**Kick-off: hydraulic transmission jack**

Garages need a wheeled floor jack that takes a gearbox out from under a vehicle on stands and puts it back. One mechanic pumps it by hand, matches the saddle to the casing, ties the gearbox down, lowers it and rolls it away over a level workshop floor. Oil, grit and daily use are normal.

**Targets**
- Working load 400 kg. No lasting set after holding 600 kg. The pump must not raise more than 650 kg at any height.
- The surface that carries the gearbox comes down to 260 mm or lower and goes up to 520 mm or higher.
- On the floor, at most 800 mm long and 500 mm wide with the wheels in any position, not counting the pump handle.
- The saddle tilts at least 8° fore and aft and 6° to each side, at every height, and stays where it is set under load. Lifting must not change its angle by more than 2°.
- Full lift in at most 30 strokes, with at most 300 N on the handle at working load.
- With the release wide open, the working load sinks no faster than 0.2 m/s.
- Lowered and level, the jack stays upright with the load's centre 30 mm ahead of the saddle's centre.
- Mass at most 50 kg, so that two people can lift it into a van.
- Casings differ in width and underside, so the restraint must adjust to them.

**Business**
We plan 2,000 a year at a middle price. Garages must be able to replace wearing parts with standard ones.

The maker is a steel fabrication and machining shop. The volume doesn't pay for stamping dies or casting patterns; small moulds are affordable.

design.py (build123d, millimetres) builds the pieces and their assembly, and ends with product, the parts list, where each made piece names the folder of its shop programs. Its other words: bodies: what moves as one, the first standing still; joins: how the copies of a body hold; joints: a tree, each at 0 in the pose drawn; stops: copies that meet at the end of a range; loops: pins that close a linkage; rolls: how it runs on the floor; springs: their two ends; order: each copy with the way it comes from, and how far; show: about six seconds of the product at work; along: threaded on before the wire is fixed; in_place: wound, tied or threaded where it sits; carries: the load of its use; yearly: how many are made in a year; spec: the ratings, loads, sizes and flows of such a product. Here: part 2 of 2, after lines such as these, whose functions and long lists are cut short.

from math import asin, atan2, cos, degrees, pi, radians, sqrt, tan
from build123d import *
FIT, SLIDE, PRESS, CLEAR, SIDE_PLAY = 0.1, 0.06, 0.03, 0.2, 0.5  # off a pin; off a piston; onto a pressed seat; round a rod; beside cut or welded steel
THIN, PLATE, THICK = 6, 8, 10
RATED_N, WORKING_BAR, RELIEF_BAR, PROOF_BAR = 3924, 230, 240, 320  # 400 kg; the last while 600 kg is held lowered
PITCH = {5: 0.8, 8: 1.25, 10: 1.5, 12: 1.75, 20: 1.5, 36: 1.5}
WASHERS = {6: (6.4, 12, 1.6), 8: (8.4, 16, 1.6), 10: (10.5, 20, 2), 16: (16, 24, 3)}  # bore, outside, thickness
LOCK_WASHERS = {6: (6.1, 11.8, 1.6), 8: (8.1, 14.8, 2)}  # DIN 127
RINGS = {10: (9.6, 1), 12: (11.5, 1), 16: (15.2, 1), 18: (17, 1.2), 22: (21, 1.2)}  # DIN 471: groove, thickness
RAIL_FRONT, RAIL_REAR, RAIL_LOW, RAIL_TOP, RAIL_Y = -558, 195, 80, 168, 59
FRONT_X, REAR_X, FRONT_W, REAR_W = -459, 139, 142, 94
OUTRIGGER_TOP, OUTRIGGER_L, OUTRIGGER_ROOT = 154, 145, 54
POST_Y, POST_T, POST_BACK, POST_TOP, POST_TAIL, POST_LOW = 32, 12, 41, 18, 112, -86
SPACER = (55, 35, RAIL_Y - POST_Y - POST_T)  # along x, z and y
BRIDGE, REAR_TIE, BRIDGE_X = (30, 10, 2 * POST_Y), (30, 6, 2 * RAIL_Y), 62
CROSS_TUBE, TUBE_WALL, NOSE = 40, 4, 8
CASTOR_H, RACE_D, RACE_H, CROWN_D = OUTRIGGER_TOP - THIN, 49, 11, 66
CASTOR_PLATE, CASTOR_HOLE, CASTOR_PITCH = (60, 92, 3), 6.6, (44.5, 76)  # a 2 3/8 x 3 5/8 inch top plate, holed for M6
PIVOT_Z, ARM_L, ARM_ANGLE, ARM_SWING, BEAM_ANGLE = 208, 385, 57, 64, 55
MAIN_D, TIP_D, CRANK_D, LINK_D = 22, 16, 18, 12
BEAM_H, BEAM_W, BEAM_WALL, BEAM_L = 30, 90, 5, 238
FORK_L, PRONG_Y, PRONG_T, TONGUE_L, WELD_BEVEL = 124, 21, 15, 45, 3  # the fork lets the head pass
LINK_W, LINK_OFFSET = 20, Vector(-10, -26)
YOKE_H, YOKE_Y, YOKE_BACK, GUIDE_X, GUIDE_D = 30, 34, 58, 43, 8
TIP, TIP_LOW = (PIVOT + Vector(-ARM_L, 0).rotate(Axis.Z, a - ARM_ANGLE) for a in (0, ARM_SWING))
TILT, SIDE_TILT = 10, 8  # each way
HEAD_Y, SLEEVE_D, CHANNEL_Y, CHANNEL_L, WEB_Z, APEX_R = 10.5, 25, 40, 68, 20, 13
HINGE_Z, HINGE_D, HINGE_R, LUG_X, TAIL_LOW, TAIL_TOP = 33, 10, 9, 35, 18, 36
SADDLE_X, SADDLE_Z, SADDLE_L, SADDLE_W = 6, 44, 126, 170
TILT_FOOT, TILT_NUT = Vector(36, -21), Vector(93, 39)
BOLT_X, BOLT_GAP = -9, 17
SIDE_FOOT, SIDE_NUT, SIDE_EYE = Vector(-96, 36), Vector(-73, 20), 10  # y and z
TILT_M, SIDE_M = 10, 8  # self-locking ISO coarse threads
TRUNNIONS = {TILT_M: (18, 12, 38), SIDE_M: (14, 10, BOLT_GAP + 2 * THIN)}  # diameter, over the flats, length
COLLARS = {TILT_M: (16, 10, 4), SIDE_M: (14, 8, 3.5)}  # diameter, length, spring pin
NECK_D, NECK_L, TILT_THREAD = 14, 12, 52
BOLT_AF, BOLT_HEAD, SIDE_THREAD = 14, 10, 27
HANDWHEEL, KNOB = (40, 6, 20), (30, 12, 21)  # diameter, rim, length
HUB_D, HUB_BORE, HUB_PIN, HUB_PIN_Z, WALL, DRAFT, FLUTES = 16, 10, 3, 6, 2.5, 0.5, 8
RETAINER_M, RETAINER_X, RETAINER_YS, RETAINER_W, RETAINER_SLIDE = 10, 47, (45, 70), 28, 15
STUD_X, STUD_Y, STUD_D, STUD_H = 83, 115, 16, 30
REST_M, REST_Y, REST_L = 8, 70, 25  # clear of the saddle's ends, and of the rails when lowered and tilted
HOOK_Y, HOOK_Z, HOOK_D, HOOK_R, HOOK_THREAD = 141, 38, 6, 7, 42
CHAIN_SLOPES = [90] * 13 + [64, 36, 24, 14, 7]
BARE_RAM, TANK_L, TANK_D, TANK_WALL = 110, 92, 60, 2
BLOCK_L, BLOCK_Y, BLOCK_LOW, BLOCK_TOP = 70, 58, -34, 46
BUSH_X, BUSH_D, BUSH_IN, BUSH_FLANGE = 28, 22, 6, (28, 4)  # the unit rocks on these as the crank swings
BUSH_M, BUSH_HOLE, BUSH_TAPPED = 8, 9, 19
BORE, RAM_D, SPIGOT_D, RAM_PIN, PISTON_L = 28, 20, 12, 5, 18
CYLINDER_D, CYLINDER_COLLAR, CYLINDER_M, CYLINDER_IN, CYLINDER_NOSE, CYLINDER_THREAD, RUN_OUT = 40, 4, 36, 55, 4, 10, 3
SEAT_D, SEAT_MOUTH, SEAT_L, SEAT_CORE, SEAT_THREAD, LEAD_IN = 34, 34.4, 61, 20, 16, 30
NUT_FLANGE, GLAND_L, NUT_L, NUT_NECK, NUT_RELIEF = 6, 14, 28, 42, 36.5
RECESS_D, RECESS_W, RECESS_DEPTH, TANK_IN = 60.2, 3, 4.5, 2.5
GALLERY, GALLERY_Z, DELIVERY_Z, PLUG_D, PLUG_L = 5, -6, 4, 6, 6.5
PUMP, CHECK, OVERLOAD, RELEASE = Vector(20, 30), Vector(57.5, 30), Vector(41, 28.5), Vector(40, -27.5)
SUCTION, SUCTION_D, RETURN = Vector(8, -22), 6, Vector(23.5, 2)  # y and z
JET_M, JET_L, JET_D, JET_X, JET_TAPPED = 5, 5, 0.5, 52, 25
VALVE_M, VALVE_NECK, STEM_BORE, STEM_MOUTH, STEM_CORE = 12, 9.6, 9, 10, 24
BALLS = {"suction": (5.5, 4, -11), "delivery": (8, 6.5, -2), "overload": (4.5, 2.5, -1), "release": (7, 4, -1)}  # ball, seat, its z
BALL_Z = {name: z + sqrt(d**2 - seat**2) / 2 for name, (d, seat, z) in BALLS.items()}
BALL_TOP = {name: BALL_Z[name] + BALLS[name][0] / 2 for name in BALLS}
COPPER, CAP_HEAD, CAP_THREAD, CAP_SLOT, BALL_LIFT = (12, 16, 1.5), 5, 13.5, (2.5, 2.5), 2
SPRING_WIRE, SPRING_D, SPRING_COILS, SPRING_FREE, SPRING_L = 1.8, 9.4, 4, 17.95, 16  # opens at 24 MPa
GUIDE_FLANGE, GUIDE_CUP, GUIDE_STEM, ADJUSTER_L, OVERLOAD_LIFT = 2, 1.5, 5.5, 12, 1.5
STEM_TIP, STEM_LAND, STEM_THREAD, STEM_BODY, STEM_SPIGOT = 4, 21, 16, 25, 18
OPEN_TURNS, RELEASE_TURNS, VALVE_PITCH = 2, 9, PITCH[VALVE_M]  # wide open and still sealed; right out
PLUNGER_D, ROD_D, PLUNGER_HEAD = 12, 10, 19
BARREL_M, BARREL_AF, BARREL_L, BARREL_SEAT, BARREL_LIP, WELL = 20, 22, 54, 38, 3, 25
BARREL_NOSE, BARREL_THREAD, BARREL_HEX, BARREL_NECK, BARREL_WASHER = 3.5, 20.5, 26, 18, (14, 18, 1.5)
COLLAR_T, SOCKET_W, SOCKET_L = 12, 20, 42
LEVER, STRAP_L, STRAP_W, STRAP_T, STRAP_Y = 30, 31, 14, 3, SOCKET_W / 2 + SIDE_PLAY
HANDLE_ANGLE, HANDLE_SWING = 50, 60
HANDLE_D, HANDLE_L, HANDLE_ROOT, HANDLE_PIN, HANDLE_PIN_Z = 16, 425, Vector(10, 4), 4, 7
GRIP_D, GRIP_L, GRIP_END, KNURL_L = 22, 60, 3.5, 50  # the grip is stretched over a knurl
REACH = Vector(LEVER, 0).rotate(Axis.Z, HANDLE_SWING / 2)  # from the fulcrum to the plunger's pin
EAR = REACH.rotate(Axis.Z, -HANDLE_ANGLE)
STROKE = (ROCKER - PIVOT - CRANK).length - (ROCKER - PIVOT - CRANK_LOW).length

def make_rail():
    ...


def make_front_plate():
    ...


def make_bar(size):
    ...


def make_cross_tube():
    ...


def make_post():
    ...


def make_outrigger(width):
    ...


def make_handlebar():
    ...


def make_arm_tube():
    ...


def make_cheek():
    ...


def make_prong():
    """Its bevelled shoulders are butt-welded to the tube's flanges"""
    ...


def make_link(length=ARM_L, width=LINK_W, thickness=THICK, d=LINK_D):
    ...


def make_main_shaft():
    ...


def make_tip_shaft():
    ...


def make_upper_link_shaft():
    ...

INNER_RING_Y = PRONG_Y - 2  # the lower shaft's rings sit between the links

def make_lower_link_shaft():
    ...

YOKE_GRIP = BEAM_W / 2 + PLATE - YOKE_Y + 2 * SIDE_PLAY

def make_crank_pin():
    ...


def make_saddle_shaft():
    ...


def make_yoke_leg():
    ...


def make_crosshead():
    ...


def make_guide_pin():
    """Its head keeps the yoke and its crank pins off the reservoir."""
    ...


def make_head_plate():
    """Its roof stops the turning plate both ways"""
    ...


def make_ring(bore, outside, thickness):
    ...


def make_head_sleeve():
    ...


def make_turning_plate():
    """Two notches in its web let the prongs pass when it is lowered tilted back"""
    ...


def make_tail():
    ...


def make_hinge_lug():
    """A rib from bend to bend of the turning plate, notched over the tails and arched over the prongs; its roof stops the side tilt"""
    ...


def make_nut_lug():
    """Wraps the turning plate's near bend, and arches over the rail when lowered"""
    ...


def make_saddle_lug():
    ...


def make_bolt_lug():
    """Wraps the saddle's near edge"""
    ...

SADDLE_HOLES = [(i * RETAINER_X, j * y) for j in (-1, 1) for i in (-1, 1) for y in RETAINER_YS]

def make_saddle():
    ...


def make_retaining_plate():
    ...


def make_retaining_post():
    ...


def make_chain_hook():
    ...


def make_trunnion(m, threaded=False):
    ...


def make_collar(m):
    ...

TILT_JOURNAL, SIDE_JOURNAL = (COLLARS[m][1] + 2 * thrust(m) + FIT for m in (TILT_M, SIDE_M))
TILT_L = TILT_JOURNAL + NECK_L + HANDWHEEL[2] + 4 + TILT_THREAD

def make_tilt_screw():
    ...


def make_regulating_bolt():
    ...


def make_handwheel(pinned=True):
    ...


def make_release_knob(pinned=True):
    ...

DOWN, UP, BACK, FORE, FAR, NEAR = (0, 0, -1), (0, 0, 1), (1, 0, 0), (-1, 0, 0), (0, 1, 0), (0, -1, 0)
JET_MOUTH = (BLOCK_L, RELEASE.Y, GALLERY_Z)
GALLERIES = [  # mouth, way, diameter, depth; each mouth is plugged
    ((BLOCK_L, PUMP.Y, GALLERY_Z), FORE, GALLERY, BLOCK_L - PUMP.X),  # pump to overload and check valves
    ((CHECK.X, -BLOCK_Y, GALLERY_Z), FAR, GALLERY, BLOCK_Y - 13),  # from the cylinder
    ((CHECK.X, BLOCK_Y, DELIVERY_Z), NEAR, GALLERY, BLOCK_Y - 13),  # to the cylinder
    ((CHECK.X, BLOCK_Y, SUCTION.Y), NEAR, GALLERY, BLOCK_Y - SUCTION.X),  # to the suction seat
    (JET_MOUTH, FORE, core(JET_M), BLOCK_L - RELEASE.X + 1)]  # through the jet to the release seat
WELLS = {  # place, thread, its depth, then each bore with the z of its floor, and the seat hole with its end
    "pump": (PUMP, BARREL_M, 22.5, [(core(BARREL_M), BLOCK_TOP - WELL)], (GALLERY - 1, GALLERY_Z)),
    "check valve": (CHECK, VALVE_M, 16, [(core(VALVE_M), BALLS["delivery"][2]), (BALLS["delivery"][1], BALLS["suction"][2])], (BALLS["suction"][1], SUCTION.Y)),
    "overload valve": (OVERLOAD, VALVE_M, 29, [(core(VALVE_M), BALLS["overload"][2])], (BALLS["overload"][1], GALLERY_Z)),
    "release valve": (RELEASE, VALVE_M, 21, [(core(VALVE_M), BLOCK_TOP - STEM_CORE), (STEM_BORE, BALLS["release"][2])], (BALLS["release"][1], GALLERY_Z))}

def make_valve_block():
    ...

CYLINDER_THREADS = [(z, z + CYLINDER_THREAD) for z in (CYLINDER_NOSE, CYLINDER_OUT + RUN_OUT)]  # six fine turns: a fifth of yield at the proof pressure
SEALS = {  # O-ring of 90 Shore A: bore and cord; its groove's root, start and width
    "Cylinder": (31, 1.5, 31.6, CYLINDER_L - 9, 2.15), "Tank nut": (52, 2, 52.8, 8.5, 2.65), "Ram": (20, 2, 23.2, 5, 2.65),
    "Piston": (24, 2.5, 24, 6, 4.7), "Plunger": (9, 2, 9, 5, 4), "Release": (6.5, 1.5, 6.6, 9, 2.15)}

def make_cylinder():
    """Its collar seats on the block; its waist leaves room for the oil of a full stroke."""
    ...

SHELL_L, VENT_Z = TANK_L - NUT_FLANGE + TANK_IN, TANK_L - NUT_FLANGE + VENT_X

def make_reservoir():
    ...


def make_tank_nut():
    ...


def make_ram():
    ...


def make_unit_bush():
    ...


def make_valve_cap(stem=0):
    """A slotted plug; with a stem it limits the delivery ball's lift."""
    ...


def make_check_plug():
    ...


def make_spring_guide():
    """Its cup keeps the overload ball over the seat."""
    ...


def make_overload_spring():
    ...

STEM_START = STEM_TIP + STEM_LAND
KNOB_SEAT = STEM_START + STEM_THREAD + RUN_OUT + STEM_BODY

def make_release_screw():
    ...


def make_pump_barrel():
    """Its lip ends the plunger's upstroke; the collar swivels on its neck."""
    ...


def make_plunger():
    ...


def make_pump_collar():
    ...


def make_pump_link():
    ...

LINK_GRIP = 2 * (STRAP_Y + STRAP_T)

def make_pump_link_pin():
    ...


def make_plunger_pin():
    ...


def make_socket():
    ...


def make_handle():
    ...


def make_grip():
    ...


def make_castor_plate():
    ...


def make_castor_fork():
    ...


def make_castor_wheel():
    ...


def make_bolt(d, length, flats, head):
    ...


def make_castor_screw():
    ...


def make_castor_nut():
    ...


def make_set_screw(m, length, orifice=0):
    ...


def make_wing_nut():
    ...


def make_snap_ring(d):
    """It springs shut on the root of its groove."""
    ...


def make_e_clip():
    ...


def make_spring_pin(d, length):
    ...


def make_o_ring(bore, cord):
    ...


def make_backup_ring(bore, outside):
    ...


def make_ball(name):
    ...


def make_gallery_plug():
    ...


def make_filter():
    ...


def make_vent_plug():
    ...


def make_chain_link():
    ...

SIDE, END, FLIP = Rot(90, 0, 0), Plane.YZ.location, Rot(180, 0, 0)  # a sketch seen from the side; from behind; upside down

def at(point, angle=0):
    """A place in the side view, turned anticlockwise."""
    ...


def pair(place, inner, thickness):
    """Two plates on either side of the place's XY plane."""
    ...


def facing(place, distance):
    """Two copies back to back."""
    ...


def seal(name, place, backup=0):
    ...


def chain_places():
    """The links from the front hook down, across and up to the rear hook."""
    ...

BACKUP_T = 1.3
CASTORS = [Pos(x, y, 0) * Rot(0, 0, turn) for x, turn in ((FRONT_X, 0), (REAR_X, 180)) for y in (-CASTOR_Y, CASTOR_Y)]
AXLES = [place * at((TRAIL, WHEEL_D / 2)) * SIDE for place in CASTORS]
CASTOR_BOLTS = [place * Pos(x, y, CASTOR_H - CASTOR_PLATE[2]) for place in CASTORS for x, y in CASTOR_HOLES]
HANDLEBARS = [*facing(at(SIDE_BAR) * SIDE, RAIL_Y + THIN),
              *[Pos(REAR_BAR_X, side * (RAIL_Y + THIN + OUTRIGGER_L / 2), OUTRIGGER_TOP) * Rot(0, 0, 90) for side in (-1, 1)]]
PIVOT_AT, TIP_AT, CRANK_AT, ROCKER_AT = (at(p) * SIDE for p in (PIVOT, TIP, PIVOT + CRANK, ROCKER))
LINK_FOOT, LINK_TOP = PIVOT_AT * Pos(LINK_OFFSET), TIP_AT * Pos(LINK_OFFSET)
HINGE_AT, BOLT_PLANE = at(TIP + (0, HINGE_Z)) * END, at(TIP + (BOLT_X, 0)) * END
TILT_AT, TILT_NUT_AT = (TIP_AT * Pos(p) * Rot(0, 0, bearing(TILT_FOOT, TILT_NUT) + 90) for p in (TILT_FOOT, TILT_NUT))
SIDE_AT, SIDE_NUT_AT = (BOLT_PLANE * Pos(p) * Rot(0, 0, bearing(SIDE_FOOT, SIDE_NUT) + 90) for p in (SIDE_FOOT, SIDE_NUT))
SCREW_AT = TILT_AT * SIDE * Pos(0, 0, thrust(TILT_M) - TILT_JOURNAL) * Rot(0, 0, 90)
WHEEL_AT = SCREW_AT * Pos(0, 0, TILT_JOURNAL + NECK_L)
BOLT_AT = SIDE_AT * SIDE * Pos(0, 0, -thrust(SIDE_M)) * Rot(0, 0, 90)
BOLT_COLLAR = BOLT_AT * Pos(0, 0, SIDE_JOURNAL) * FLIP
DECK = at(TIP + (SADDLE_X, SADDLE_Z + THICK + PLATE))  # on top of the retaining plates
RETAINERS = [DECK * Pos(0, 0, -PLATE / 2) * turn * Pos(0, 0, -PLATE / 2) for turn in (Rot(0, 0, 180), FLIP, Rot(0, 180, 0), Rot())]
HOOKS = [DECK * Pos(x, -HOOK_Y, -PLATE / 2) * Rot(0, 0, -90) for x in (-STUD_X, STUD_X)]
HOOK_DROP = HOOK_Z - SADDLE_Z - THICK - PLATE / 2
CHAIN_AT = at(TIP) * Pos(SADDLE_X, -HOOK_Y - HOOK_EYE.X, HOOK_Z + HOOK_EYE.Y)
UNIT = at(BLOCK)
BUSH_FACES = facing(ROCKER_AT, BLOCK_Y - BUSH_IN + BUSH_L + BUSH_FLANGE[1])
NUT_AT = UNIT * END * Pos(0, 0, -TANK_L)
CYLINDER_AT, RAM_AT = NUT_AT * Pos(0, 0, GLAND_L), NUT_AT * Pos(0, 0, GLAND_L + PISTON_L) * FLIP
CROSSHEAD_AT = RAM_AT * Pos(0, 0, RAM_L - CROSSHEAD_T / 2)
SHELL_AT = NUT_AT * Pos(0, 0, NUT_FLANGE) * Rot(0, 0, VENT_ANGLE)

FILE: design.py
CHECK_AT, OVERLOAD_AT, RELEASE_AT = (UNIT * Pos(p) for p in (CHECK, OVERLOAD, RELEASE))
CAPS = [place * Pos(0, 0, BLOCK_TOP + COPPER[2]) * FLIP for place in (CHECK_AT, OVERLOAD_AT)]
SPRING_AT = OVERLOAD_AT * Pos(0, 0, BALL_TOP["overload"] + GUIDE_FLANGE)

STEM_AT = RELEASE_AT * Pos(0, 0, BALL_TOP["release"])
BARREL_AT = UNIT * Pos(PUMP) * Pos(0, 0, BLOCK_TOP - WELL + COPPER[2])
PLUNGER_AT = BARREL_AT * Pos(0, 0, BARREL_L - BARREL_LIP - PLUNGER_HEAD)
ANCHOR = BARREL_AT * at((-REACH.X, BARREL_SEAT + COLLAR_T / 2)) * SIDE
FULCRUM = ANCHOR * Pos(0, STRAP_L) * Rot(0, 0, HANDLE_ANGLE)
HANDLE_AT = FULCRUM * Pos(HANDLE_ROOT) * END
PUMP_PINS = [(ANCHOR, LINK_GRIP / 2), (FULCRUM, LINK_GRIP / 2), (FULCRUM * Pos(EAR), STRAP_Y)]


def xyz(place):
    return list(place.position)


def axis(place):
    return {"at": xyz(place), "axis": list(place.z_axis.direction)}


def joint(name, kind, on, moves, place, *limits, **more):
    return {"name": name, "type": kind, "on": on, "moves": moves, **axis(place), **({"range": limits} if limits else {}), **more}


def copies(text):
    """'Rail 1 2, Bridge' gives Rail-1, Rail-2 and Bridge-1."""
    names = []
    for item in text.split(", "):
        piece = item.rstrip(" 0123456789")
        span = [int(n) for n in item[len(piece):].split()] or [1]
        names += [f"{piece}-{n}" for n in range(span[0], span[-1] + 1)]
    return names


def joined(how, *pairs):
    return [[a, b, how] for first, second in pairs for a in copies(first) for b in copies(second)]


def put(text, way=UP, travel=60):
    return [{"put": [name.replace("-1", "") if name[0] == "@" else name], "from": way, "travel": travel} for name in copies(text)]


def both(*pieces, travel=40):
    """The near and the far copy of each piece, from their own sides."""
    return [step for text in pieces for name, way in zip(copies(text), (NEAR, FAR)) for step in [{"put": [name], "from": way, "travel": travel}]]


def made(material, finish, names):
    return {name: {"folder": name.lower().replace(" ", "_"), "material": material, "finish": finish} for name in names.split(", ")}


def thread(male, d, start, length, way=UP):
    start = Vector(start if isinstance(start, tuple) else (0, 0, start))
    return {"male": male, "d": d, "pitch": PITCH[d], "from": list(start), "to": list(start + Vector(way) * length)}


if __name__ == "__main__":
    rings = {d: make_snap_ring(d) for d in RINGS}
    washers = {d: make_ring(*size) for d, size in WASHERS.items()}
    lock_washers = {d: make_ring(*size) for d, size in LOCK_WASHERS.items()}
    chain_link, castor_screw, castor_nut = make_chain_link(), make_castor_screw(), make_castor_nut()
    assembly = Compound(children=[
        *[p * make_rail() for p in pair(SIDE, RAIL_Y, THIN)],  # Rail
        at((RAIL_FRONT + NOSE, (RAIL_LOW + RAIL_TOP) / 2)) * END * make_front_plate(),  # Front plate
        at(TIP_LOW + LINK_OFFSET - (0, (LINK_W + CROSS_TUBE) / 2)) * SIDE * make_cross_tube(),  # Cross tube
        at((RAIL_REAR - 3 - REAR_TIE[0] / 2, RAIL_LOW + REAR_TIE[1] / 2)) * SIDE * make_bar(REAR_TIE),  # Rear tie
        at((BRIDGE_X, RAIL_TOP - BRIDGE[1] / 2)) * SIDE * make_bar(BRIDGE),  # Bridge
        *[p * make_post() for p in pair(PIVOT_AT, POST_Y, POST_T)],  # Post
        *[p * make_bar(SPACER) for p in facing(at((POST_TAIL - SPACER[0] / 2, RAIL_TOP - SPACER[1] / 2)) * SIDE, RAIL_Y - SPACER[2] / 2)],  # Post spacer
        *[Pos(FRONT_X, 0, OUTRIGGER_TOP) * Rot(0, 0, a) * Pos(0, RAIL_Y + THIN) * make_outrigger(FRONT_W) for a in (180, 0)],  # Front outrigger
        *[Pos(REAR_X, 0, OUTRIGGER_TOP) * Rot(0, 0, a) * Pos(0, RAIL_Y + THIN) * make_outrigger(REAR_W) for a in (180, 0)],  # Rear outrigger
        *[p * make_handlebar() for p in HANDLEBARS],  # Handlebar
        *[p * make_castor_plate() for p in CASTORS],  # Castor plate
        *[p * make_castor_fork() for p in CASTORS],  # Castor fork
        *[p * make_castor_wheel() for p in AXLES],  # Castor wheel
        *[p * Pos(0, 0, CASTOR_PLATE[2] + THIN) * castor_screw for p in CASTOR_BOLTS],  # Castor screw
        *[p * FLIP * lock_washers[6] for p in CASTOR_BOLTS],  # Lock washer
        *[p * FLIP * Pos(0, 0, LOCK_WASHERS[6][2]) * castor_nut for p in CASTOR_BOLTS],  # Castor nut
        at(TIP, -BEAM_ANGLE) * Pos(FORK_L + BEAM_L / 2, 0) * END * make_arm_tube(),  # Arm tube
        *[p * make_cheek() for p in pair(PIVOT_AT, BEAM_W / 2, PLATE)],  # Cheek
        *[p * make_prong() for p in pair(TIP_AT * Rot(0, 0, -BEAM_ANGLE), PRONG_Y, PRONG_T)],  # Prong
        *[p * make_link() for p in pair(LINK_TOP * Rot(0, 0, -ARM_ANGLE), PRONG_Y, THICK)],  # Link
        PIVOT_AT * make_main_shaft(),  # Main shaft
        TIP_AT * make_tip_shaft(),  # Tip shaft
        LINK_FOOT * make_lower_link_shaft(),  # Lower link shaft
        LINK_TOP * make_upper_link_shaft(),  # Upper link shaft
        *[p * make_crank_pin() for p in facing(CRANK_AT, YOKE_Y)],  # Crank pin
        HINGE_AT * make_saddle_shaft(),  # Saddle shaft
        *[p * rings[MAIN_D] for p in pair(PIVOT_AT, BEAM_W / 2 + PLATE + SIDE_PLAY, RINGS[MAIN_D][1])],  # Main circlip
        *[p * rings[TIP_D] for p in facing(TIP_AT, CHANNEL_Y + THIN + SIDE_PLAY)],  # Tip circlip
        *[p * rings[LINK_D] for p in facing(LINK_FOOT, INNER_RING_Y + SIDE_PLAY) + facing(LINK_TOP, PRONG_Y + THICK + SIDE_PLAY)],  # Link circlip
        *[p * rings[CRANK_D] for p in facing(CRANK_AT, YOKE_Y + YOKE_GRIP)],  # Crank circlip
        *[p * rings[HINGE_D] for p in facing(HINGE_AT, LUG_X + THIN + SIDE_PLAY)],  # Saddle circlip
        *[p * washers[TIP_D] for p in facing(TIP_AT, PRONG_Y + PRONG_T + 0.5)],  # Tip washer
        *[p * make_yoke_leg() for p in pair(CRANK_AT, YOKE_Y, THICK)],  # Yoke leg
        CROSSHEAD_AT * make_crosshead(),  # Crosshead
        *[p * make_guide_pin() for p in facing(CRANK_AT * Pos(GUIDE_X, 0), YOKE_Y)],  # Guide pin
        CROSSHEAD_AT * SIDE * make_spring_pin(RAM_PIN, YOKE_H),  # Ram pin

        *[p * make_head_plate() for p in pair(TIP_AT, HEAD_Y, THICK)],  # Head plate
        TIP_AT * Pos(0, 0, -HEAD_Y) * make_head_sleeve(),  # Head sleeve
        at(TIP) * make_turning_plate(),  # Turning plate
        *[p * make_tail() for p in pair(TIP_AT, HEAD_Y, PLATE)],  # Tail
        *[p * make_hinge_lug() for p in pair(HINGE_AT, CHANNEL_L / 2 - THIN, THIN)],  # Hinge lug
        *[p * make_nut_lug() for p in pair(BOLT_PLANE, BOLT_GAP / 2, THIN)],  # Nut lug
        at(TIP + (SADDLE_X, SADDLE_Z)) * make_saddle(),  # Saddle
        *[p * make_saddle_lug() for p in pair(HINGE_AT, LUG_X, THIN)],  # Saddle lug
        *[p * make_bolt_lug() for p in pair(BOLT_PLANE, BOLT_GAP / 2, THIN)],  # Bolt lug
        TILT_AT * make_trunnion(TILT_M),  # Tilt trunnion
        TILT_NUT_AT * make_trunnion(TILT_M, threaded=True),  # Tilt nut
        SCREW_AT * make_tilt_screw(),  # Tilt screw

        SCREW_AT * make_collar(TILT_M),  # Tilt collar
        SCREW_AT * Pos(0, 0, COLLARS[TILT_M][1] / 2) * SIDE * make_spring_pin(COLLARS[TILT_M][2], COLLARS[TILT_M][0]),  # Tilt collar pin
        *[p * washers[TILT_M] for p in facing(TILT_AT * SIDE, TRUNNIONS[TILT_M][1] / 2)],  # Tilt washer
        WHEEL_AT * make_handwheel(),  # Handwheel
        WHEEL_AT * Pos(0, 0, HANDWHEEL[2] - HUB_PIN_Z) * SIDE * make_spring_pin(HUB_PIN, HUB_D),  # Hub pin-1
        SIDE_AT * make_trunnion(SIDE_M),  # Side trunnion
        SIDE_NUT_AT * make_trunnion(SIDE_M, threaded=True),  # Side nut
        BOLT_AT * make_regulating_bolt(),  # Regulating bolt
        BOLT_COLLAR * make_collar(SIDE_M),  # Side collar
        BOLT_COLLAR * Pos(0, 0, COLLARS[SIDE_M][1] / 2) * SIDE * make_spring_pin(COLLARS[SIDE_M][2], COLLARS[SIDE_M][0]),  # Side collar pin
        *[p * washers[SIDE_M] for p in facing(SIDE_AT * SIDE, TRUNNIONS[SIDE_M][1] / 2)],  # Side washer
        *[p * make_retaining_plate() for p in RETAINERS],  # Retaining plate
        *[DECK * Pos(x, y) * make_retaining_post() for y in (-STUD_Y, STUD_Y) for x in (-STUD_X, STUD_X)],  # Retaining post
        *[DECK * Pos(x, y) * make_bolt(REST_M, REST_L, 13, 5.3) for y in (-REST_Y, REST_Y) for x in (-STUD_X, STUD_X)],  # Rest screw
        *[DECK * Pos(x, y) * washers[RETAINER_M] for x, y in SADDLE_HOLES],  # Retaining washer
        *[DECK * Pos(x, y, WASHERS[RETAINER_M][2]) * make_bolt(RETAINER_M, 20, 16, 6.4) for x, y in SADDLE_HOLES],  # Retaining bolt
        *[p * Pos(0, 0, HOOK_DROP) * SIDE * make_chain_hook() for p in HOOKS],  # Chain hook
        *[p * washers[HOOK_D] for hook in HOOKS for p in facing(hook, PLATE / 2)],  # Hook washer
        *[p * make_wing_nut() for hook in HOOKS for p in facing(hook, PLATE / 2 + WASHERS[HOOK_D][2])],  # Wing nut
        *[p * chain_link for p in chain_places()],  # Chain link
        UNIT * make_valve_block(),  # Valve block
        *[UNIT * Plane(mouth, z_dir=way).location * make_gallery_plug() for mouth, way, *_ in GALLERIES],  # Gallery plug
        UNIT * Pos(JET_X, RELEASE.Y, GALLERY_Z) * END * make_set_screw(JET_M, JET_L, JET_D),  # Lowering jet
        UNIT * END * Pos(SUCTION) * make_filter(),  # Filter
        *[p * make_unit_bush() for p in facing(ROCKER_AT, BLOCK_Y - BUSH_IN)],  # Unit bush
        *[p * lock_washers[BUSH_M] for p in BUSH_FACES],  # Unit lock washer
        *[p * Pos(0, 0, LOCK_WASHERS[BUSH_M][2]) * make_bolt(BUSH_M, 30, 13, 5.3) for p in BUSH_FACES],  # Unit bolt
        CYLINDER_AT * make_cylinder(),  # Cylinder
        seal("Cylinder", CYLINDER_AT),  # Cylinder seal
        RAM_AT * make_ram(),  # Ram
        seal("Piston", RAM_AT, BACKUP_T),  # Piston seal
        RAM_AT * Pos(0, 0, sum(SEALS["Piston"][3:]) - BACKUP_T) * make_backup_ring(SEALS["Piston"][2], BORE),  # Piston backup ring
        SHELL_AT * make_reservoir(),  # Reservoir
        UNIT * END * Pos(0, 0, (TANK_IN + RECESS_DEPTH) / 2) * make_o_ring(55, 2.5),  # Reservoir seal
        SHELL_AT * Pos(0, TANK_D / 2, VENT_Z) * Rot(-90, 0, 0) * make_vent_plug(),  # Air vent plug
        NUT_AT * make_tank_nut(),  # Tank nut
        seal("Tank nut", NUT_AT),  # Tank nut seal
        seal("Ram", NUT_AT),  # Ram seal
        CHECK_AT * Pos(0, 0, BALL_Z["suction"]) * make_ball("suction"),  # Suction ball
        CHECK_AT * Pos(0, 0, BALL_Z["delivery"]) * make_ball("delivery"),  # Delivery ball
        CAPS[0] * make_check_plug(),  # Check plug
        OVERLOAD_AT * Pos(0, 0, BALL_Z["overload"]) * make_ball("overload"),  # Overload ball
        SPRING_AT * Pos(0, 0, -GUIDE_FLANGE) * make_spring_guide(),  # Spring guide
        SPRING_AT * make_overload_spring(),  # Overload spring
        SPRING_AT * Pos(0, 0, SPRING_L + ADJUSTER_L) * make_set_screw(VALVE_M, ADJUSTER_L),  # Overload adjuster
        CAPS[1] * make_valve_cap(),  # Overload cap
        *[p * make_ring(*COPPER) for p in CAPS],  # Copper washer
        RELEASE_AT * Pos(0, 0, BALL_Z["release"]) * make_ball("release"),  # Release ball
        STEM_AT * make_release_screw(),  # Release screw
        seal("Release", STEM_AT),  # Release seal
        STEM_AT * Pos(0, 0, KNOB_SEAT + KNOB[2]) * FLIP * make_release_knob(),  # Release knob
        STEM_AT * Pos(0, 0, KNOB_SEAT + HUB_PIN_Z) * SIDE * make_spring_pin(HUB_PIN, HUB_D),  # Hub pin-2
        BARREL_AT * FLIP * make_ring(*BARREL_WASHER),  # Barrel washer
        BARREL_AT * Rot(0, 0, 30) * make_pump_barrel(),  # Pump barrel
        BARREL_AT * Pos(0, 0, BARREL_SEAT) * make_pump_collar(),  # Pump collar
        BARREL_AT * Pos(0, 0, BARREL_SEAT + COLLAR_T + SIDE_PLAY) * rings[BARREL_NECK],  # Barrel circlip
        PLUNGER_AT * make_plunger(),  # Plunger
        seal("Plunger", PLUNGER_AT, BACKUP_T),  # Plunger seal
        PLUNGER_AT * Pos(0, 0, sum(SEALS["Plunger"][3:]) - BACKUP_T) * make_backup_ring(SEALS["Plunger"][2], PLUNGER_D),  # Plunger backup ring
        *[p * make_pump_link() for p in pair(ANCHOR * Rot(0, 0, 90), STRAP_Y, STRAP_T)],  # Pump link
        *[p * Pos(0, 0, -y) * make_pump_link_pin() for p, y in PUMP_PINS[:2]],  # Pump link pin
        *[p * Pos(0, 0, -y) * make_plunger_pin() for p, y in PUMP_PINS[2:]],  # Plunger pin
        *[p * Pos(0, 0, y) * make_e_clip() for p, y in PUMP_PINS],  # Pump clip
        FULCRUM * make_socket(),  # Socket
        HANDLE_AT * make_handle(),  # Handle
        HANDLE_AT * Pos(0, 0, HANDLE_PIN_Z) * SIDE * make_spring_pin(HANDLE_PIN, SOCKET_W),  # Handle pin
        HANDLE_AT * Pos(0, 0, HANDLE_L + GRIP_END - GRIP_L) * make_grip(),  # Grip
    ])

RED, BLACK, ZINC = "#b8231c paint", "black paint", "zinc steel"
LINKS = 2 * len(CHAIN_SLOPES) + 1
PIECES = {
    **made("structural steel S355", RED, "Rail, Front plate, Cross tube, Rear tie, Bridge, Post, Post spacer, Front outrigger, Rear outrigger, Handlebar, "
           "Arm tube, Cheek, Prong, Link, Head plate, Head sleeve, Turning plate, Tail, Hinge lug, Nut lug, Saddle, Saddle lug, Bolt lug"),
    **made("structural steel S355", ZINC, "Yoke leg, Crosshead, Retaining plate, Retaining post, Pump link, Socket"),
    **made("steel C45", ZINC, "Main shaft, Tilt screw, Regulating bolt, Unit bush, Release screw"),
    **made("alloy steel 42CrMo4", ZINC, "Tip shaft, Lower link shaft, Upper link shaft, Crank pin, Saddle shaft, Tilt trunnion, Tilt nut, "
           "Side trunnion, Side nut, Chain hook, Pump barrel, Pump collar, Pump link pin, Plunger pin, Handle"),
    **made("free-cutting steel 11SMnPb30", ZINC, "Tilt collar, Side collar, Check plug, Overload cap"),
    **made("free-cutting steel 11SMnPb30", "steel", "Spring guide"),
    **made("structural steel S355", BLACK, "Valve block, Reservoir, Tank nut"),
    **made("structural steel S355", "steel", "Cylinder"),
    **made("steel C45", "chrome", "Ram"),
    **made("alloy steel 42CrMo4", "chrome", "Plunger"),
    **made("brass C360", "brass", "Guide pin"),
    **made("spring steel", "steel", "Overload spring"),
    **made("PA6-GF30", "black plastic", "Handwheel, Release knob"),
    **made("TPE", "black rubber", "Grip"),
    **{f"Castor {part}": {"bought": "swivel castor 110 mm, iron wheel, 250 kg", "material": material, "finish": finish}
       for part, material, finish in (("plate", "steel", ZINC), ("fork", "steel", ZINC), ("wheel", "cast iron", "blackened steel"))},
    **{name: {"bought": size} for name, size in {
        "Castor screw": "ISO10642 M6x16", "Castor nut": "ISO4032 M6", "Retaining bolt": "ISO4017 M10x20", "Rest screw": "ISO4017 M8x25", "Retaining washer": "ISO7089 M10",
        "Tilt washer": "ISO7089 M10", "Side washer": "ISO7089 M8", "Hook washer": "ISO7089 M6", "Wing nut": "DIN315 M6", "Unit bolt": "ISO4017 M8x30",
        "Overload adjuster": "ISO4026 M12x12", "Pump clip": "DIN6799 5"}.items()},
    **{f"{name} seal": {"bought": f"ORING {size[0]}x{size[1]}", "material": "rubber NBR"} for name, size in {**SEALS, "Reservoir": (55, 2.5)}.items()},
    **{f"{name.title()} ball": {"bought": f"BALL {size[0]}"} for name, size in BALLS.items()},
    **{f"{name} circlip": {"bought": f"circlip DIN 471 {d}x{RINGS[d][1]}", "material": "spring steel", "finish": "blackened steel", "flexible": True}
       for name, d in (("Main", MAIN_D), ("Tip", TIP_D), ("Link", LINK_D), ("Crank", CRANK_D), ("Saddle", HINGE_D), ("Barrel", BARREL_NECK))},
    **{f"{name} pin": {"bought": f"spring pin ISO 8752 {size}", "material": "spring steel", "finish": "blackened steel"}
       for name, size in (("Ram", "5x30"), ("Tilt collar", "4x16"), ("Side collar", "3.5x14"), ("Hub", "3x16"), ("Handle", "4x20"))},
    **{name: {"bought": size, "material": "steel", "finish": ZINC} for name, size in {
        "Lock washer": "spring washer DIN 127 M6", "Unit lock washer": "spring washer DIN 127 M8", "Tip washer": "washer ISO 8738 16x24x3",
        "Gallery plug": "expander sealing plug 6 mm, 350 bar", "Lowering jet": "orifice set screw M5x5, bore 0.5",
        "Chain link": "welded chain DIN 5685 3.5x18"}.items()},
    **{f"{name} backup ring": {"bought": f"split PTFE backup ring {size}", "material": "PTFE", "finish": "white plastic", "flexible": True}
       for name, size in (("Piston", "24x28x1.3"), ("Plunger", "9x12x1.3"))},
    **{name: {"bought": f"sealing washer DIN 7603 {size}", "material": "copper", "finish": "copper"}
       for name, size in (("Copper washer", "12x16x1.5"), ("Barrel washer", "14x18x1.5"))},
    "Filter": {"bought": "wire mesh thimble strainer 6x10", "material": "stainless steel 304", "finish": "stainless steel"},
    "Air vent plug": {"bought": "rubber filler plug 8 mm with a breather slit", "material": "rubber NBR", "finish": "black rubber"},
}

THREADS = {
    "Lowering jet": [thread(True, JET_M, 0, JET_L, DOWN)],
    "Valve block": [thread(False, CYLINDER_M, 0, SEAT_THREAD, BACK), thread(False, JET_M, JET_MOUTH, JET_TAPPED, FORE),
                    *[thread(False, m, (p.X, p.Y, BLOCK_TOP), depth, DOWN) for p, m, depth, *_ in WELLS.values()]],
    "Cylinder": [thread(True, CYLINDER_M, z, CYLINDER_THREAD) for z, _ in CYLINDER_THREADS],
    "Tank nut": [thread(False, CYLINDER_M, GLAND_L + CYLINDER_NOSE, CYLINDER_THREAD)],
    "Pump barrel": [thread(True, BARREL_M, BARREL_NOSE, BARREL_THREAD)],
    "Release screw": [thread(True, VALVE_M, STEM_START, STEM_THREAD)],
    "Tilt screw": [thread(True, TILT_M, TILT_L - TILT_THREAD, TILT_THREAD)],
    "Regulating bolt": [thread(True, SIDE_M, SIDE_JOURNAL, SIDE_THREAD)],
    **{name: [thread(True, VALVE_M, COPPER[2], CAP_THREAD - COPPER[2])] for name in ("Check plug", "Overload cap")},
    **{name: [thread(False, m, (0, -TRUNNIONS[m][0] / 2, 0), TRUNNIONS[m][0], FAR)] for name, m in (("Tilt nut", TILT_M), ("Side nut", SIDE_M))},
}
for name, threads in THREADS.items():
    PIECES[name]["threads"] = threads


def way(place, turn=Rot()):
    return list((place * turn).z_axis.direction)


def group(name, *steps):
    return {"group": name, "steps": [step for part in steps for step in part]}


def turns(moving, fixed, tilt, m):
    """How far a screw turns each way between two trunnions, given from the axis that it tilts."""
    return sorted(((moving - fixed).length - (moving.rotate(Axis.Z, a) - fixed).length) * 360 / PITCH[m] for a in (-tilt, tilt))


def flow(bar, start, end, opened, bore=2):
    return {"of": "hydraulic oil", "bar": bar, "in": xyz(start), "out": xyz(end), "open": opened, "shut": dict.fromkeys(opened, 0), "bore": bore}


def push(bar, d):
    return round(bar / 10 * pi * d**2 / 4)


WHEEL_TURNS = turns(TILT_NUT, TILT_FOOT, TILT, TILT_M)
BOLT_TURNS = turns(SIDE_FOOT - (0, HINGE_Z), SIDE_NUT - (0, HINGE_Z), SIDE_TILT, SIDE_M)
DRAPE = {0: 0, -16: 0, -32: -14, -48: -28, -64: -45}  # lift: how far the chain lies out over the front outrigger
SIDES = ["near", "far"]
CORNERS = [f"{side} {end}" for end in ("front", "rear") for side in SIDES]
SLIDERS = [("near retainers", 1, Rot()), ("far front retainer", 3, FLIP), ("far rear retainer", 4, FLIP)]
CHAIN = copies(f"Chain link 1 {LINKS}")
SUCTION_LIFT = BALL_Z["delivery"] - BALLS["delivery"][0] / 2 - BALL_TOP["suction"]
RELEASE_LIFT = OPEN_TURNS * VALVE_PITCH
RELEASED = {"release": 360 * OPEN_TURNS, "release ball": RELEASE_LIFT}
TANK_AT, CHAMBER_AT = UNIT * Pos(-20, 0, -24), BARREL_AT * Pos(0, 0, 1)

product = {
    "name": "Low-profile hydraulic transmission jack",
    "yearly": 2000,
    "pieces": PIECES,

    "bodies": {  # shafts, pins and thrust washers float, but each is listed with one neighbour
        "frame": copies("Rail 1 2"),
        **{f"{corner} {part}": [f"Castor {part}-{n}"] for n, corner in enumerate(CORNERS, 1) for part in ("fork", "wheel")},
        "arm": copies("Arm tube, Cheek 1 2, Prong 1 2, Tip shaft, Tip circlip 1 2, Tip washer 1 2, Crank pin 1 2, Crank circlip 1 2"),
        **{f"{side} {piece.lower()}": [f"{piece}-{n}"] for n, side in enumerate(SIDES, 1) for piece in ("Link", "Pump link")},
        "head": copies("Head plate 1 2, Head sleeve, Upper link shaft, Link circlip 3 4"),
        "turning plate": copies("Turning plate, Tail 1 2, Hinge lug 1 2, Nut lug 1 2, Saddle shaft, Saddle circlip 1 2"),
        "saddle": copies("Saddle, Saddle lug 1 2, Bolt lug 1 2, Retaining washer 1 8, Retaining bolt 1 8"),
        # each rest turns and each near plate slides by itself, and the wing nuts draw the two hooks through 30 mm in all to tighten the chain
        "near retainers": copies("Retaining plate 1 2, Retaining post 1 2, Rest screw 1 2, Chain hook 1 2, Hook washer 1 4, Wing nut 1 4"),
        "far front retainer": copies("Retaining plate 3, Retaining post 3, Rest screw 3"), "far rear retainer": copies("Retaining plate 4, Retaining post 4, Rest screw 4"),
        "chain": CHAIN,  # it is limp, and goes over the load into the far plates' claws
        "tilt trunnion": copies("Tilt trunnion"),
        "tilt screw": copies("Tilt screw, Tilt collar, Tilt collar pin, Tilt washer 1 2, Handwheel, Hub pin"),
        "tilt nut": copies("Tilt nut"),
        "side trunnion": copies("Side trunnion"),
        "regulating bolt": copies("Regulating bolt, Side collar, Side collar pin, Side washer 1 2"),
        "side nut": copies("Side nut"),
        "power unit": copies("Valve block, Gallery plug 1 5, Lowering jet, Filter, Unit bush 1 2, Unit lock washer 1 2, Unit bolt 1 2, Cylinder, "
                             "Cylinder seal, Reservoir, Reservoir seal, Air vent plug, Tank nut, Tank nut seal, Ram seal, Check plug, Overload spring, "
                             "Overload adjuster, Overload cap, Copper washer 1 2, Barrel washer, Pump barrel, Barrel circlip"),
        "ram": copies("Ram, Piston seal, Piston backup ring, Crosshead, Yoke leg 1 2, Guide pin 1 2, Ram pin"),
        "pump collar": copies("Pump collar, Pump link pin 1, Pump clip 1"),
        "handle": copies("Socket, Handle, Handle pin, Grip, Pump link pin 2, Plunger pin, Pump clip 2 3"),
        "plunger": copies("Plunger, Plunger seal, Plunger backup ring"),
        "release": copies("Release screw, Release seal, Release knob, Hub pin 2"),
        "suction ball": copies("Suction ball"), "delivery ball": copies("Delivery ball"), "release ball": copies("Release ball"),
        "overload ball": copies("Overload ball, Spring guide")},
    "joins": [
        *joined("weld",  # MIG, in jigs
                ("Rail 1 2", "Front plate, Cross tube, Rear tie"), ("Post 1 2", "Bridge"),
                *[(f"Rail {n}", f"Post spacer {n}, Front outrigger {n}, Rear outrigger {n}, Handlebar {n}") for n in (1, 2)],
                *[(f"Post {n}", f"Post spacer {n}") for n in (1, 2)], *[(f"Rear outrigger {n}", f"Handlebar {n + 2}") for n in (1, 2)],
                ("Arm tube", "Cheek 1 2, Prong 1 2"), ("Crosshead", "Yoke leg 1 2"), ("Head sleeve", "Head plate 1 2"),
                ("Turning plate", "Tail 1 2, Hinge lug 1 2, Nut lug 1 2"), ("Tail 1 2", "Hinge lug 1 2"), ("Saddle", "Saddle lug 1 2, Bolt lug 1 2"),
                *[(f"Retaining plate {n}", f"Retaining post {n}") for n in range(1, 5)]),
        *joined("press", ("Valve block", "Gallery plug 1 5"),  # a driven ball spreads each plug's toothed sleeve, which seals
                ("Valve block", "Filter"), ("Handle", "Grip"),
                ("Ram pin", "Crosshead, Ram"), ("Handle pin", "Socket, Handle"), ("Yoke leg 1", "Guide pin 1"), ("Yoke leg 2", "Guide pin 2"),
                ("Tilt collar pin", "Tilt collar, Tilt screw"), ("Side collar pin", "Side collar, Regulating bolt"),
                ("Hub pin 1", "Handwheel, Tilt screw"), ("Hub pin 2", "Release knob, Release screw")),
        *joined("snap", ("Reservoir", "Air vent plug")),
        *joined("glue", ("Valve block", "Lowering jet")),  # thread locker
        *[[a, b, "linked"] for a, b in zip(CHAIN, CHAIN[1:])]],
    "joints": [
        # oil trapped behind the delivery and release balls holds the lift, and the chain folds away by itself
        joint("lift", "hinge", "frame", "arm", PIVOT_AT * FLIP, -ARM_SWING, 0, holds_by=copies("Piston seal, Cylinder"), after={"chain": DRAPE[-ARM_SWING]}),
        *[joint(f"{side} link", "hinge", "frame", f"{side} link", LINK_FOOT) for side in SIDES],
        joint("level", "hinge", "arm", "head", TIP_AT),
        joint("rock", "hinge", "frame", "power unit", ROCKER_AT),
        joint("ram", "slide", "power unit", "ram", RAM_AT, -STROKE, 0),
        joint("tilt", "hinge", "head", "turning plate", TIP_AT, -TILT, TILT, holds_by=copies("Tilt screw, Tilt nut")),
        joint("tilt trunnion", "hinge", "head", "tilt trunnion", TILT_AT),
        joint("tilt nut", "hinge", "turning plate", "tilt nut", TILT_NUT_AT),
        joint("handwheel", "screw", "tilt nut", "tilt screw", TILT_NUT_AT * SIDE, *WHEEL_TURNS, pitch=PITCH[TILT_M]),
        joint("side tilt", "hinge", "turning plate", "saddle", HINGE_AT, -SIDE_TILT, SIDE_TILT, holds_by=copies("Regulating bolt, Side nut")),
        joint("side trunnion", "hinge", "saddle", "side trunnion", SIDE_AT),
        joint("side nut", "hinge", "turning plate", "side nut", SIDE_NUT_AT),
        joint("regulating bolt", "screw", "side nut", "regulating bolt", SIDE_NUT_AT * SIDE, *BOLT_TURNS, pitch=PITCH[SIDE_M]),
        *[joint(name, "slide", "saddle", name, DECK * SIDE * turn, -RETAINER_SLIDE, RETAINER_SLIDE, holds_by=copies(f"Retaining plate {n}, Saddle"))
          for name, n, turn in SLIDERS],  # a plate's two bolts are slackened first
        joint("chain", "hinge", "near retainers", "chain", CHAIN_AT * END, slack=True),
        joint("swivel", "hinge", "power unit", "pump collar", BARREL_AT, holds_by="hand", after={"lift": -16}),  # at full lift the grip meets the head
        *[joint(f"{side} pump link", "hinge", "pump collar", f"{side} pump link", ANCHOR) for side in SIDES],
        joint("plunger", "turn-slide", "power unit", "plunger", PLUNGER_AT, -2 * REACH.Y, 0),
        joint("pump", "hinge", "plunger", "handle", FULCRUM * Pos(EAR), -HANDLE_SWING, 0, holds_by="posed"),  # it sinks only with the release open
        joint("release", "screw", "power unit", "release", STEM_AT, 0, 360 * RELEASE_TURNS, pitch=VALVE_PITCH, comes_out=True),
        joint("release ball", "slide", "power unit", "release ball", RELEASE_AT, 0, RELEASE_LIFT, after={"release": RELEASED["release"]}, holds_by="load"),
        joint("suction ball", "slide", "power unit", "suction ball", CHECK_AT, 0, SUCTION_LIFT, holds_by="load"),
        joint("delivery ball", "slide", "power unit", "delivery ball", CHECK_AT, 0, BALL_LIFT, holds_by="load"),
        joint("overload ball", "slide", "power unit", "overload ball", OVERLOAD_AT, 0, OVERLOAD_LIFT),
        *[joint(f"{corner} swivel", "hinge", "frame", f"{corner} fork", place * Pos(0, 0, CASTOR_H - RACE_H)) for corner, place in zip(CORNERS, CASTORS)],
        *[joint(f"{corner} wheel", "hinge", f"{corner} fork", f"{corner} wheel", place) for corner, place in zip(CORNERS, AXLES)]],
    "loops": [
        {"between": ["ram", "arm"], **axis(CRANK_AT)},
        *[{"between": [f"{side} link", "head"], **axis(LINK_TOP)} for side in SIDES],
        *[{"between": ["tilt screw", "tilt trunnion"], **axis(p)} for p in facing(TILT_AT * SIDE, 3)],
        *[{"between": ["regulating bolt", "side trunnion"], **axis(p)} for p in facing(SIDE_AT * SIDE, 3)],
        *[{"between": [f"{side} pump link", "handle"], **axis(FULCRUM)} for side in SIDES]],
    "stops": [{"joint": name, "at": value, "between": copies(meet)} for name, value, meet in (
        ("lift", 0, "Ram, Tank nut"), ("lift", -ARM_SWING, "Head plate, Cross tube"),
        ("tilt", -TILT, "Turning plate, Head plate"), ("tilt", TILT, "Turning plate, Head plate"),
        ("side tilt", SIDE_TILT, "Saddle, Hinge lug"), ("side tilt", -SIDE_TILT, "Saddle, Hinge lug"),
        ("pump", 0, "Plunger, Pump barrel"), ("pump", -HANDLE_SWING, "Socket, Pump barrel"),
        ("release", 0, "Release screw, Release ball"), ("release ball", RELEASE_LIFT, "Release ball, Release screw"),
        ("suction ball", SUCTION_LIFT, "Suction ball, Delivery ball"), ("delivery ball", BALL_LIFT, "Delivery ball, Check plug"),
        ("overload ball", OVERLOAD_LIFT, "Spring guide, Overload adjuster"),
        *[(f"{name} ball", 0, f"{name.title()} ball, Valve block") for name in BALLS])],
    "springs": [{"copy": "Overload spring-1", "from": ["power unit", xyz(SPRING_AT * Pos(0, 0, SPRING_L))], "to": ["overload ball", xyz(SPRING_AT)]}],
    "rolls": {"along": BACK, "wheels": [[f"{corner} wheel", f"Castor wheel-{n}"] for n, corner in enumerate(CORNERS, 1)]},
    "order": [  # threaded pieces are put straight, where they are screwed in
        *[group(f"side {n}", put(f"Rail {n}"), put(f"Post spacer {n}, Post {n}", inside), put(f"Front outrigger {n}, Rear outrigger {n}, Handlebar {n}", outside),
                put(f"Handlebar {n + 2}")) for n, inside, outside in ((1, FAR, NEAR), (2, NEAR, FAR))],
        {"put": ["@side 1"]}, *put("Front plate, Cross tube, Rear tie, Bridge", FAR), {"put": ["@side 2"], "from": FAR, "travel": 60},
        group("arm", put("Arm tube"), put("Prong 1 2", way(at(TIP, -BEAM_ANGLE) * END, FLIP)), both("Cheek 1 2")),
        group("yoke", put("Crosshead"), both("Yoke leg 1 2"), put("Guide pin 1", FAR, 15), put("Guide pin 2", NEAR, 15)),
        group("head", put("Head sleeve"), both("Head plate 1 2"), put("Tilt trunnion", NEAR), put("Tilt washer 1, Tilt screw, Handwheel", way(SCREW_AT), 100),
              put("Tilt washer 2, Tilt collar", way(SCREW_AT, FLIP)), put("Hub pin 1, Tilt collar pin", way(TILT_AT, Rot(0, -90, 0)), 30)),
        group("turning plate", put("Turning plate, Tail 1 2, Hinge lug 1 2, Nut lug 1 2"), put("Side nut", FORE), put("Tilt nut", NEAR)),
        group("saddle", put("Saddle"), put("Saddle lug 1 2, Bolt lug 1 2", DOWN), put("Side trunnion", FORE, 90)),
        *[{"put": [f"Castor {part}-{n}" for part in ("plate", "fork", "wheel")], "from": DOWN, "travel": 80} for n in range(1, 5)],
        {"put": copies("Castor screw 1 16"), "from": UP, "travel": 30},
        *[{"put": copies(f"{piece} 1 16"), "from": DOWN, "travel": 10} for piece in ("Lock washer", "Castor nut")],
        *put("Link 1 2"), *put("Lower link shaft", NEAR, 100), *put("Link circlip 1", FAR, 5), *put("Link circlip 2", NEAR, 5),
        group("arm and yoke", put("@arm"), put("@yoke", DOWN), put("Crank pin 1", FAR, 30), put("Crank pin 2", NEAR, 30), both("Crank circlip 1 2", travel=10)),
        *put("@arm and yoke", way(at(TIP, -ARM_ANGLE) * END, FLIP), 500), *put("Main shaft", NEAR, 130), *both("Main circlip 1 2"),
        group("ram", put("Ram"), put("Piston backup ring, Piston seal", BACK)),
        group("cylinder", put("Cylinder"), put("Cylinder seal", BACK)),
        group("tank nut", put("Tank nut"), put("Tank nut seal, Ram seal", BACK)),
        group("plunger", put("Plunger"), put("Plunger backup ring, Plunger seal", DOWN)),
        group("pump", put("Pump barrel"), put("@plunger", DOWN, 100)),
        group("release", put("Release screw"), put("Release seal", DOWN), put("Release knob"), put("Hub pin 2", NEAR)),
        group("power unit", put("Valve block"), put("Lowering jet, Gallery plug 1, Gallery plug 5", BACK), put("Gallery plug 2", NEAR), put("Gallery plug 3 4", FAR),
              put("Filter, Reservoir seal, @cylinder, @ram, Reservoir, @tank nut", FORE, 260), put("Air vent plug", way(SHELL_AT, Rot(-90, 0, 0))),
              put("Barrel washer, @pump, Suction ball, Delivery ball, Copper washer 1 2, Check plug, Overload ball, Spring guide, Overload spring, "
                  "Overload adjuster, Overload cap, Release ball, @release, Pump collar, Barrel circlip, Socket", UP, 80),
              both("Pump link 1 2", travel=10), put("Pump link pin 1 2, Plunger pin", FAR), put("Pump clip 1", FORE, 15),
              put("Pump clip 2 3", way(HANDLE_AT, FLIP), 15)),
        *put("@power unit", BACK, 320), *both("Unit bush 1 2", "Unit lock washer 1 2", "Unit bolt 1 2", travel=35), *put("Ram pin", DOWN),
        *put("@head"), *put("Upper link shaft", NEAR, 80), *both("Link circlip 3 4"),
        *put("@turning plate", way(SCREW_AT), 100), *put("Tip washer 1 2", FORE), *put("Tip shaft", FAR, 110), *both("Tip circlip 1 2", travel=10),
        *put("@saddle"), *put("Saddle shaft", FORE, 120), *put("Saddle circlip 1", BACK, 14), *put("Saddle circlip 2", FORE),
        *put("Side washer 1, Side collar", way(SIDE_AT, Rot(0, -90, 0))), *put("Side washer 2, Regulating bolt", way(BOLT_AT, FLIP)), *put("Side collar pin", way(SIDE_AT, Rot(0, -90, 0))),
        *[step for n in range(1, 5) for step in (group(f"retainer {n}", put(f"Retaining plate {n}, Retaining post {n}, Rest screw {n}")),
                                                 {"put": [f"@retainer {n}"], "from": UP, "travel": 60})],
        *put("Retaining washer 1 8, Retaining bolt 1 8, Hook washer 1, Hook washer 3, Wing nut 1, Wing nut 3, Chain hook 1 2"),
        *put("Hook washer 2, Hook washer 4, Wing nut 2, Wing nut 4", DOWN),
        *[{"put": [link], "in_place": "threaded"} for link in CHAIN],  # one welded length, whose end links slip over the hooks
        *put("Handle, Grip", way(HANDLE_AT), 70), *put("Handle pin", FAR)],
    "show": [
        {"move": {"handwheel": WHEEL_TURNS[0], "regulating bolt": BOLT_TURNS[1]}, "seconds": 0.7},
        {"move": {"handwheel": 0, "regulating bolt": 0, **{name: -10 for name, *_ in SLIDERS}}, "seconds": 0.7},
        {"move": RELEASED, "seconds": 0.4},
        *[{"move": {"lift": lift, "chain": DRAPE[lift]}, "seconds": 0.6, "steady": True} for lift in (-32, -64)],
        {"move": {"roll": 120, "release": 0, "release ball": 0}, "seconds": 0.7},
        *[stroke for lift in (-48, -32, -16, 0) for stroke in (
            {"move": {"pump": -HANDLE_SWING, "lift": lift, "chain": DRAPE[lift], "delivery ball": BALL_LIFT, "suction ball": 0}, "seconds": 0.4},
            {"move": {"pump": 0, "delivery ball": 0, "suction ball": BALL_LIFT}, "seconds": 0.3})]],
    "carries": [{"on": ["Saddle-1"], "newtons": RATED_N}],  # on a level floor only: lowered, this load tips it forward at about 13 degrees
    "spec": {
        # the arm's moment is that at full lift; lowered it is 1.8 times as much, and the ram has more leverage
        "work": [{"drive": "ram", "by": "fluid", "out": "lift", "travel": ARM_SWING, "newtons": -RATED_N * TIP.X, "rated": push(RELIEF_BAR, BORE)},
                 {"drive": "pump", "by": "arm", "out": "plunger.slide", "travel": 2 * REACH.Y, "newtons": push(WORKING_BAR, PLUNGER_D)}],
        "loads": [{"on": "Saddle-1", "newtons": RATED_N, "way": DOWN}, {"in": "Cylinder-1", "bar": PROOF_BAR}, {"in": "Pump barrel-1", "bar": RELIEF_BAR}],
        "flows": [
            flow(1, TANK_AT, CHAMBER_AT, {"suction ball": BALL_LIFT}),
            flow(WORKING_BAR, CHAMBER_AT, UNIT, {"delivery ball": BALL_LIFT}),
            flow(WORKING_BAR, UNIT, TANK_AT, RELEASED, bore=JET_D),
            flow(RELIEF_BAR, CHAMBER_AT, TANK_AT, {"overload ball": OVERLOAD_LIFT})]},
}
